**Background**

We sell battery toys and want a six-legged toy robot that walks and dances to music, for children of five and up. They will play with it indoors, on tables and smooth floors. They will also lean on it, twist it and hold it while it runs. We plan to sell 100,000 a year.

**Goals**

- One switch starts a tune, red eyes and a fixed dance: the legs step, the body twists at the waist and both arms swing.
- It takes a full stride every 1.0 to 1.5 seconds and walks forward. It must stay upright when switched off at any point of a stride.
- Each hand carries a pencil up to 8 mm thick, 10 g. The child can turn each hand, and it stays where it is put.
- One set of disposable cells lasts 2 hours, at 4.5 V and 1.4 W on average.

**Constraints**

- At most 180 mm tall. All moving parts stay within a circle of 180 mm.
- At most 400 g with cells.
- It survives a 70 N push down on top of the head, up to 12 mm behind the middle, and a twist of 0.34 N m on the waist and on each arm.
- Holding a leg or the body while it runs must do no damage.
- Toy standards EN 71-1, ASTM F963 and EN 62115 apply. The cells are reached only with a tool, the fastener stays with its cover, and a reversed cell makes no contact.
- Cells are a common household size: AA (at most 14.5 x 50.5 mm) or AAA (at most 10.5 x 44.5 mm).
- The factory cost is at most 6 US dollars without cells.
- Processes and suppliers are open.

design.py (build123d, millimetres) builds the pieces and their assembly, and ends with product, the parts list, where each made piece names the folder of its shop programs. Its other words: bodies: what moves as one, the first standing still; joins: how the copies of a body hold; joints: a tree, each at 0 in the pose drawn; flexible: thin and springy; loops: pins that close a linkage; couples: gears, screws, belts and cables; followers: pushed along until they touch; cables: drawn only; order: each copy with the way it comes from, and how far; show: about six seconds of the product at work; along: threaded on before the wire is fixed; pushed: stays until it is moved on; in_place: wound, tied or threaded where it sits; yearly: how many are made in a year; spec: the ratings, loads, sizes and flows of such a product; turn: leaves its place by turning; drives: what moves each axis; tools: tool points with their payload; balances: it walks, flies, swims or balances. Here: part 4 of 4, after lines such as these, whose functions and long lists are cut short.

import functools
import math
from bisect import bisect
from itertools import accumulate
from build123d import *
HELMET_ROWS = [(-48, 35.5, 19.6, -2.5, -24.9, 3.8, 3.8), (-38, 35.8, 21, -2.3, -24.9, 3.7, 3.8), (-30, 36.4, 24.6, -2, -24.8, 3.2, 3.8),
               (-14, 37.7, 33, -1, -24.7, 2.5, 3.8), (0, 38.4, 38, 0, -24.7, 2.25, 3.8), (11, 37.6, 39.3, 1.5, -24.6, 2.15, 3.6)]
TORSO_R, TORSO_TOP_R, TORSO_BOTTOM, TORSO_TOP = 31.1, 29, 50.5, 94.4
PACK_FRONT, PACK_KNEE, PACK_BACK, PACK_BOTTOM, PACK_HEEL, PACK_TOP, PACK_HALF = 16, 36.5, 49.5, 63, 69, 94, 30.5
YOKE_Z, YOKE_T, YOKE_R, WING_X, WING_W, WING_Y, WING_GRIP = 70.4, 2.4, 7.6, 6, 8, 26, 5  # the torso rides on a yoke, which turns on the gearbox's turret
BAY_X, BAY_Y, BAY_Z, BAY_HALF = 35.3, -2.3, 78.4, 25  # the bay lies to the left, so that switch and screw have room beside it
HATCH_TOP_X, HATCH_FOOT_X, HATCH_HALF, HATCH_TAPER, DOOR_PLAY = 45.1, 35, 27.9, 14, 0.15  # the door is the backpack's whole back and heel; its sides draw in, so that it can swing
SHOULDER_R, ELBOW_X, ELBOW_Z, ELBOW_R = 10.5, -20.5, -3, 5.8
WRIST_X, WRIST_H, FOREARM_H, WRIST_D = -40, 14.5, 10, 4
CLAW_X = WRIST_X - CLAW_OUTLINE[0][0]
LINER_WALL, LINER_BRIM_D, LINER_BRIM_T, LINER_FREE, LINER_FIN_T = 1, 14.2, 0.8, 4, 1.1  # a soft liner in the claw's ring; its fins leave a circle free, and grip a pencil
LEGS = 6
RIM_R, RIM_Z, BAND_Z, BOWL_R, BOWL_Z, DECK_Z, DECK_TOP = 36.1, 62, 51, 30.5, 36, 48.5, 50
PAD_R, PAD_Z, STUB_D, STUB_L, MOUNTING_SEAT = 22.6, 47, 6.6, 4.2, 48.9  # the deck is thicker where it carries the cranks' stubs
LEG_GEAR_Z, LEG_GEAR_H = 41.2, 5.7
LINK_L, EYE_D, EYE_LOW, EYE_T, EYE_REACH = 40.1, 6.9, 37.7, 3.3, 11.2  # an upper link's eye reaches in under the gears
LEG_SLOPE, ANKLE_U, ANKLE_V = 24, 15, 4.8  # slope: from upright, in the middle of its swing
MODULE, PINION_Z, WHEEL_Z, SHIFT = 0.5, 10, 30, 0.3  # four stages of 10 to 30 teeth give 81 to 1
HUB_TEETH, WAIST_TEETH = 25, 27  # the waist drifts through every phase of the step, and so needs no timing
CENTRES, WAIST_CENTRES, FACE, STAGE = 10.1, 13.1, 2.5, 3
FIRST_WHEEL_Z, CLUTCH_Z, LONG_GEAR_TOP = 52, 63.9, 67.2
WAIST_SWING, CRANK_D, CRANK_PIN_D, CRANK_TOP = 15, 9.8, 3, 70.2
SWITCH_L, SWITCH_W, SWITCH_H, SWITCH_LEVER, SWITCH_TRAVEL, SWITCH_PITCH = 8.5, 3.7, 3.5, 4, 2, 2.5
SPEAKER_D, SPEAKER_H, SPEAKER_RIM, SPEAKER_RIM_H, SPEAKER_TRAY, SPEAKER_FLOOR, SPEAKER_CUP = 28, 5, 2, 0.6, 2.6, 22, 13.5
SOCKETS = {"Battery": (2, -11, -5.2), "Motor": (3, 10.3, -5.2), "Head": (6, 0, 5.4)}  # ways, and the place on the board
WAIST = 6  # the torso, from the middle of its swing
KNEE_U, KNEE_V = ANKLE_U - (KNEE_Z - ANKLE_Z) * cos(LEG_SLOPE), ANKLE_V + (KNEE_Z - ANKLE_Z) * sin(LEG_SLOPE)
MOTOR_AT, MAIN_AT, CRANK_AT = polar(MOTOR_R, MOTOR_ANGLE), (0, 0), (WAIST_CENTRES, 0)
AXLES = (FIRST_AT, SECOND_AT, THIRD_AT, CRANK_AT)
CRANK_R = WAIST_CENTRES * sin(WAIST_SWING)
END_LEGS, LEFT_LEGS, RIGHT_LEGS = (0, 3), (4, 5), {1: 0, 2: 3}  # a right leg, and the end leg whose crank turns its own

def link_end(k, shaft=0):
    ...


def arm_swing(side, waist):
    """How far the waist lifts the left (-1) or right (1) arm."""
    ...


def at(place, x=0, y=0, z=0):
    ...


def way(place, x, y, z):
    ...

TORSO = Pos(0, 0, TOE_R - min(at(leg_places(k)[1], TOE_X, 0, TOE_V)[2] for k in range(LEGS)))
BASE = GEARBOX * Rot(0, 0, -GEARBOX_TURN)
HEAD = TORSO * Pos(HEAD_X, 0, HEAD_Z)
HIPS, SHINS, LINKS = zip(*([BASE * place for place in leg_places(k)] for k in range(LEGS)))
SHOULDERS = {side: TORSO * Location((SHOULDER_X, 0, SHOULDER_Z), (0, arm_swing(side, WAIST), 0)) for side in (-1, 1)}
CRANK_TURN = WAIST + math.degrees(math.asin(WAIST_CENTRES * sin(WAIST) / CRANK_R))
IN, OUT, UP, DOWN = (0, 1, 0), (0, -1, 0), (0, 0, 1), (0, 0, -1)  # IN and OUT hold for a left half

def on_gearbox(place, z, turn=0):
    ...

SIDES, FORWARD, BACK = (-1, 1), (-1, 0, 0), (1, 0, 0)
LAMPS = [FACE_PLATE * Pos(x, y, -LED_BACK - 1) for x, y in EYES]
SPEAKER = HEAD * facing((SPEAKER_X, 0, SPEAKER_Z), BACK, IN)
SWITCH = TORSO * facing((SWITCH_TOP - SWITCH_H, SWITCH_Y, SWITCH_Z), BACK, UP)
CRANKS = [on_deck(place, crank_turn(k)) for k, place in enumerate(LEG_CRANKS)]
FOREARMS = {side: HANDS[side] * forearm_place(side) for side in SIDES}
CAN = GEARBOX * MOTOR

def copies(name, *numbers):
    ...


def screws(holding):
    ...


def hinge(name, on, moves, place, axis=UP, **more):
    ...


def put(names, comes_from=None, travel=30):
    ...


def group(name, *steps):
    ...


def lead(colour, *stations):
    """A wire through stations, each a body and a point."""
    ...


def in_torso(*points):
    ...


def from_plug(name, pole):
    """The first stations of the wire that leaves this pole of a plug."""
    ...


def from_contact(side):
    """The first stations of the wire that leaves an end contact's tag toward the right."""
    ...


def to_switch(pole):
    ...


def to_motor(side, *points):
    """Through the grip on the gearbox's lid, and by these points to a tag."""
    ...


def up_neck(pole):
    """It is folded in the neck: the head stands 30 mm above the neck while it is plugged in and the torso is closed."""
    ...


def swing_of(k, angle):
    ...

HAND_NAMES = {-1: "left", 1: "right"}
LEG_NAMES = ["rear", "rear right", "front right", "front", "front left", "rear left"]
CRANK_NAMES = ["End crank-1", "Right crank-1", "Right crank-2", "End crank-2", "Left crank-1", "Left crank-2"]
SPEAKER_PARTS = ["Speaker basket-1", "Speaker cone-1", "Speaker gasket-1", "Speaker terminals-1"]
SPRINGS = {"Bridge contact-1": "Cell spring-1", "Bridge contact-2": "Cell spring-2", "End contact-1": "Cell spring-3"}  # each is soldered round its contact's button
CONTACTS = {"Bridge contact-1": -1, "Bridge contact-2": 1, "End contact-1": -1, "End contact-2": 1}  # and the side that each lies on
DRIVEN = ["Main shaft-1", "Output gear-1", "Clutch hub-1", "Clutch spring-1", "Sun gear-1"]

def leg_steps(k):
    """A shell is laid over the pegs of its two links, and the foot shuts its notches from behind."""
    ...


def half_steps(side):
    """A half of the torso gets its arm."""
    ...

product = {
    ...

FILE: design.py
    "bodies": {
        "base": ["Base bowl-1"],
        "main shaft": DRIVEN,  # the output gear is free on the shaft, and drives the hub by its face teeth until they slip
        "rotor": ["Motor shaft-1", "Motor pinion-1"],
        "first gear": ["Compound gear-1"],
        "second gear": ["Compound gear-2"],
        "third gear": ["Long gear-1"],
        "waist crank": ["Waist crank-1"],
        **{f"{leg} crank": [name] for leg, name in zip(LEG_NAMES, CRANK_NAMES)},
        "torso": [*(f"{name}-1" for name in ("Torso left", "Torso right", "Waist yoke", "Chest badge", "Battery box", "Battery door", "Door screw", "Pull ribbon", "Main board", "Switch body", "Helmet left", "Helmet right", "Crown cap",
                                              "Visor", "Face plate", "Eye plate", "Ear ring left", "Ear ring right", "Ear cap left", "Ear cap right")),
                  *(f"{name} {part}-1" for name in SOCKETS for part in ("socket", "plug")), *SPEAKER_PARTS, *copies("Eye LED", 1, 2), *CONTACTS, *SPRINGS.values(),
                  *copies("Cell", 1, 2, 3), *(name for job in ("pack", "helmet", "neck", "ears", "board") for name in screws(job))],
        "switch lever": ["Switch lever-1"],
        **{f"{hand} arm": [f"Arm {hand}-1", f"Arm cover {hand}-1", f"Shoulder lever-{n}", screws("levers")[n - 1], screws("elbows")[n - 1]] for n, hand in enumerate(HAND_NAMES.values(), 1)},
        **{f"{hand} claw": [f"Claw-{n}", f"Claw liner-{n}", f"Wrist ring-{n}", f"Wrist clip-{n}"] for n, hand in enumerate(HAND_NAMES.values(), 1)},
        **{f"{leg} lower link": [f"Lower link-{k + 1}"] for k, leg in enumerate(LEG_NAMES)},
        **{f"{leg} leg": [f"Leg shell-{k + 1}", f"Foot-{k + 1}", screws("feet")[k]] for k, leg in enumerate(LEG_NAMES)},
        **{f"{leg} upper link": [f"Upper link-{k + 1}"] for k, leg in enumerate(LEG_NAMES)}},
    "joins": [
        ["Clutch hub-1", "Main shaft-1", "press"],
        ["Motor pinion-1", "Motor shaft-1", "press"],
        ["Motor capacitor-1", "Motor-1", "solder"],
        *([f"Arm cover {hand}-1", f"Arm {hand}-1", "snap"] for hand in HAND_NAMES.values()),
        *([f"Ear cap {hand}-1", f"Ear ring {hand}-1", "snap"] for hand in HAND_NAMES.values()),
        *([name, "Face plate-1", "glue"] for name in copies("Eye LED", 1, 2)),
        *([f"Claw liner-{n}", f"Claw-{n}", "glue"] for n in (1, 2)),
        *([spring, contact, "solder"] for contact, spring in SPRINGS.items()),
        *([name, "Battery box-1", "glue"] for name in (*CONTACTS, "Pull ribbon-1")),  # recesses place the contacts, and the cells press them on
        *([f"{name} socket-1", "Main board-1", "solder"] for name in SOCKETS),
        *([f"{name} plug-1", f"{name} socket-1", "press"] for name in SOCKETS)],  # a connector's friction lock, which fingers undo
    # Teeth, journals, the yoke's slot and thrust ring, the collar and the links' eyes get a silicone grease for plastics as they go in.
    "joints": [
        hinge("main shaft", "base", "main shaft", on_gearbox(MAIN_AT, DECK_TOP)),
        hinge("rotor", "base", "rotor", CAN),
        *(hinge(name, "base", name, on_gearbox(place, FIRST_WHEEL_Z + k * STAGE + FACE)) for k, (name, place) in
          enumerate(zip(("first gear", "second gear", "third gear", "waist crank"), AXLES))),
        *(hinge(f"{leg} crank", "base", f"{leg} crank", crank * Pos(0, 0, LEG_GEAR_H - STUB_L / 2)) for leg, crank in zip(LEG_NAMES, CRANKS)),
        # The ranges are the cranks' throws; the stops of waist and shoulders lie a degree or so beyond them.
        hinge("waist", "base", "torso", on_gearbox(MAIN_AT, YOKE_Z + YOKE_T / 2), range=[-WAIST_SWING - WAIST, WAIST_SWING - WAIST]),
        *(hinge(f"{hand} shoulder", "torso", f"{hand} arm", SHOULDERS[side] * Pos(0, side * TORSO_TOP_R, 0), IN,
                range=sorted(round(arm_swing(side, end * WAIST_SWING) - arm_swing(side, WAIST), 1) for end in SIDES)) for side, hand in HAND_NAMES.items()),
        *(hinge(f"{hand} wrist", f"{hand} arm", f"{hand} claw", FOREARMS[side] * Pos(WRIST_X + 2, ELBOW_Z), BACK, holds_by=[f"Wrist ring-{n}", f"Arm {hand}-1"]) for n, (side, hand) in enumerate(HAND_NAMES.items(), 1)),
        *(joint for k, leg in enumerate(LEG_NAMES) for joint in (
            hinge(f"{leg} hip", "base", f"{leg} lower link", HIPS[k], range=swing_of(k, lambda turn, swing, rise: turn)),
            hinge(f"{leg} lower hinge", f"{leg} lower link", f"{leg} leg", SHINS[k] * Pos(ANKLE_U, 0, ANKLE_V), OUT, range=swing_of(k, lambda turn, swing, rise: swing)),
            hinge(f"{leg} upper hinge", f"{leg} leg", f"{leg} upper link", SHINS[k] * Pos(KNEE_U, 0, KNEE_V), OUT, range=swing_of(k, lambda turn, swing, rise: rise - swing)))),
        {"name": "switch", "type": "slide", "on": "torso", "moves": "switch lever", "at": at(SWITCH, 0, 0, SWITCH_H / 2), "axis": way(SWITCH, *BACK), "range": [0, SWITCH_TRAVEL]}],
    "loops": [
        {"type": "slot", "between": ["torso", "waist crank"], "at": at(on_gearbox(CRANK_AT, CRANK_TOP + 1.3, CRANK_TURN), CRANK_R), "axis": UP, "along": BACK},
        # An upper link also tilts by up to 0.7 degrees, which the play in its eye allows
        *({"between": [f"{leg} upper link", f"{leg} crank"], "at": at(BASE, *link_end(k), EYE_LOW + EYE_T / 2), "axis": UP} for k, leg in enumerate(LEG_NAMES))],
    "couples": [
        {"follows": "third gear", "drive": "main shaft", "ratio": -WHEEL_Z / PINION_Z, "between": ["Long gear-1", "Output gear-1"]},
        {"follows": "second gear", "drive": "third gear", "ratio": -WHEEL_Z / PINION_Z, "between": ["Compound gear-2", "Long gear-1"]},
        {"follows": "first gear", "drive": "second gear", "ratio": -WHEEL_Z / PINION_Z, "between": ["Compound gear-1", "Compound gear-2"]},
        {"follows": "rotor", "drive": "first gear", "ratio": -WHEEL_Z / PINION_Z, "between": ["Motor pinion-1", "Compound gear-1"]},
        {"follows": "waist crank", "drive": "main shaft", "ratio": -HUB_TEETH / WAIST_TEETH, "between": ["Waist crank-1", "Clutch hub-1"]},
        *({"follows": f"{LEG_NAMES[k]} crank", "drive": "main shaft", "ratio": -1, "between": [CRANK_NAMES[k], "Sun gear-1"]} for k in END_LEGS + LEFT_LEGS),
        *({"follows": f"{LEG_NAMES[k]} crank", "drive": f"{LEG_NAMES[end]} crank", "ratio": -1, "between": [CRANK_NAMES[k], CRANK_NAMES[end]]} for k, end in RIGHT_LEGS.items())],
    "followers": [{"joint": f"{hand} shoulder", "between": [f"Shoulder lever-{n}", "Gear lid-1"], "pushed": True} for n, hand in enumerate(HAND_NAMES.values(), 1)],
    # 0.7 mN m at 4000 rpm through 81 to 1, at 65 %; the clutch sets the peak
    "drives": [{"joint": "main shaft", "by": ["Motor-1", "Motor shaft-1"], "rated": 0.037, "peak": 0.065, "speed": 296, "brake": False}],
    "tools": [{"on": f"Claw liner-{n}", "at": at(FOREARMS[side], CLAW_X, ELBOW_Z - LINER_FREE / 2), "payload_kg": 0.01} for n, side in enumerate(SIDES, 1)],
    "balances": True,  # it walks on two tripods in turn; it also stands without power
    # Supply: three AAA cells in series, 4.5 V, 0.3 A running and 1 A at most; the slide switch cuts the plus lead, and so stops all.
    #   Battery plug (2 ways, 1 A): plus from the switch, minus from the left end contact; a 0.75 A resettable fuse follows on the board.
    #   Motor plug (3 ways): the motor, 0.18 A running and 0.75 A stalled, on a low-side MOSFET with a free-wheel diode, pulsed at 20 kHz to 3 V on average.
    #   Head plug (6 ways): two red LEDs, 13 mA each on a transistor, and the 8 ohm speaker, 0.3 A in pulses on another.
    # The controller is loaded with its tune through the board's test pads. There is no brake, encoder or sensor.
    "cables": [
        lead("red", *from_contact(1), *in_torso((28.4, 25.9, 86.5), (31.5, 27.2, 86.7), (36, 26.8, 86.9)), *to_switch(1)),
        lead("red", *to_switch(0)[::-1], *in_torso((30, 26.8, 84.2), (25, 25.6, 82.4), (22, 23, 77.6), (19.4, 19.6, 74.2), (12, 18.6, 74.8), (6.8, 17.2, 76.8), (5.8, 13.8, 77.8)), *from_plug("Battery", 1)[::-1]),
        lead("black", *from_contact(-1), *in_torso((26.6, -20, 70.6), (25.6, -8, 71.4), (25, 6, 71.8), (22, 13.6, 73), (16.6, 16, 73.9), (11, 16.6, 74.4), (5.6, 15.4, 76), (5, 11.8, 77.6)), *from_plug("Battery", 2)[::-1]),
        lead("red", *from_plug("Motor", 1), *in_torso((6, -9.4, 79.6), (4.6, -11.6, 84), (1.6, -12, 86.4), (-1.4, -11, 84), (-3, -10.4, 80.4)), *to_motor(-1, (-11.6, -10, 81), (-11, -7, 85), (-6.6, -1, 86.6), (-5.4, 6, 88))),
        lead("black", *from_plug("Motor", 3), *in_torso((6, -12.6, 79), (4.6, -14.4, 82.6), (1.6, -14.6, 85), (-1.2, -13, 82.6), (-3, -11, 79)), *to_motor(1, (-12.4, -10.8, 79.6), (-13, -10.4, 84), (-11.4, -7.6, 88.4))),
        *(lead(colour, *up_neck(pole), *in_torso((-6, side * 5 + y, 117), (-11, side * 13.5 + y, 120.3)), *(("torso", at(LAMPS[side > 0], -y, 0, z)) for z in (-6, -4)))
          for colour, pole, side, y in (("orange", 1, 1, 1.25), ("black", 2, 1, -1.25), ("orange", 3, -1, 1.25), ("black", 4, -1, -1.25))),
        *(lead("blue", *up_neck(pole), *in_torso((-3, y, 116.5), (3, y, 120), (11, y, 118.5), (18, y, 113.2)), *(("torso", at(SPEAKER, y, -8.9, z)) for z in (-6, -SPEAKER_TRAY - 1.3)))
          for pole, y in ((5, 1.35), (6, -1.35)))],
    # Each plug comes on its leads, and no soldered lead leaves its group: motor, head, or battery box with switch and board
    "order": [
        group("clutch", put("Main shaft-1"), put("Clutch spring-1", DOWN, 45), put("Output gear-1", DOWN, 45), put("Clutch hub-1", DOWN, 45)),
        group("lid", put(["Motor-1", "Motor shaft-1"]), put("Motor capacitor-1", UP, 10), put("Gear lid-1", DOWN, 30), put(copies("Motor screw", 1, 2), DOWN, 15), put("Motor pinion-1", DOWN, 10)),
        put("Gear case-1"),
        put([*copies("Short axle", 1, 2, 3), "Long axle-1"], UP),
        *(put(name, UP) for name in ("Compound gear-1", "Compound gear-2", "Long gear-1", "Waist crank-1")),
        put("@clutch", UP, 45),
        put("@lid", UP, 40),
        put(screws("case"), DOWN, 15),
        put("Waist yoke-1", UP, 25),
        *half_steps(1),
        *half_steps(-1),
        group("board", put("Main board-1"), put([f"{name} socket-1" for name in SOCKETS], FORWARD, 10), put("Battery plug-1", FORWARD, 10)),
        *(group("sprung " + contact, put(contact), put(spring, (0, -CONTACTS[contact], 0), 10)) for contact, spring in SPRINGS.items()),
        group("box", put("Battery box-1"), *(put("@sprung " + contact if contact in SPRINGS else contact, BACK, 25) for contact in CONTACTS), {"put": ["Pull ribbon-1"], "in_place": "threaded"},
              put(["Switch body-1", "Switch lever-1"], IN, 10), put("@board", FORWARD, 10), put(screws("board"), FORWARD, 15)),
        group("eyes", put("Face plate-1"), put(copies("Eye LED", 1, 2), BACK, 15), put("Eye plate-1", FORWARD, 15), put("Visor-1", FORWARD, 15)),
        group("head", put("Helmet right-1"), *(put(name, OUT, 75) for name in ("@eyes", "Crown cap-1", SPEAKER_PARTS, "Helmet left-1", screws("helmet")))),
        put("@right half", IN, 45),
        put("@box", OUT, 70),
        *({"put": [f"{name} plug-1"], "path": [[-5, 0, 0], [0, -40, 0]]} for name in ("Head", "Motor")),  # while the left side is open
        put("Chest badge-1", OUT),
        put("@left half", OUT, 45),
        put(screws("pack"), OUT, 45),
        put("@head", UP),
        *(put(name, (0, side, 0)) for n, (side, hand) in enumerate(HAND_NAMES.items()) for name in (screws("neck")[n], f"Ear ring {hand}-1", screws("ears")[n], f"Ear cap {hand}-1")),
        put("Base bowl-1", DOWN, 40),
        put(screws("bowl"), DOWN, 40),
        # With the toy on its head, each piece of the leg drive drops onto its stub or pin, and stays there.
        *(put(name, DOWN, 40) for name in (copies("Left crank", 1, 2), "Sun gear-1", copies("End crank", 1, 2), copies("Right crank", 1, 2))),
        *(put(copies(name, *range(1, LEGS + 1)), DOWN, 40) for name in ("Upper link", "Lower link")),
        put("Crank cover-1", DOWN, 30),
        put(screws("cover"), DOWN, 30),
        put("Bottom plate-1", DOWN, 20),
        put(screws("plate"), DOWN, 20),
        *(step for k in range(LEGS) for step in leg_steps(k)),
        put(copies("Cell", 1, 3), BACK),
        put("Cell-2", BACK),
        {"put": ["Battery door-1"], "turn": {"at": at(TORSO, PACK_BACK - DOOR_PLAY, 0.3 - HATCH_HALF, BAY_Z), "axis": UP, "angle": -20}, "from": BACK, "travel": 25},
        put("Door screw-1", BACK, 15)],
    "show": [{"move": {"switch": SWITCH_TRAVEL}, "seconds": 0.4}, {"light": True, "seconds": 0.4}, {"move": {"main shaft": 1440}, "seconds": 4.9, "steady": True},
             {"move": {"left wrist": 90, "right wrist": -90}, "seconds": 0.8}],
    # The loads are a child's: a push on the head, and the twist of the toy standards.
    "spec": {"grams": 287, "volts": 4.5, "watts": 1.4, "run_hours": 2,
             "loads": [{"on": "Helmet left-1", "newtons": 70, "way": DOWN, "at": at(HEAD, 16, -1, HELMET_ROWS[-1][2] - 1)},
                       *({"joint": name, "newton_metres": 0.34} for name in ("waist", "left shoulder", "right shoulder"))]},
}
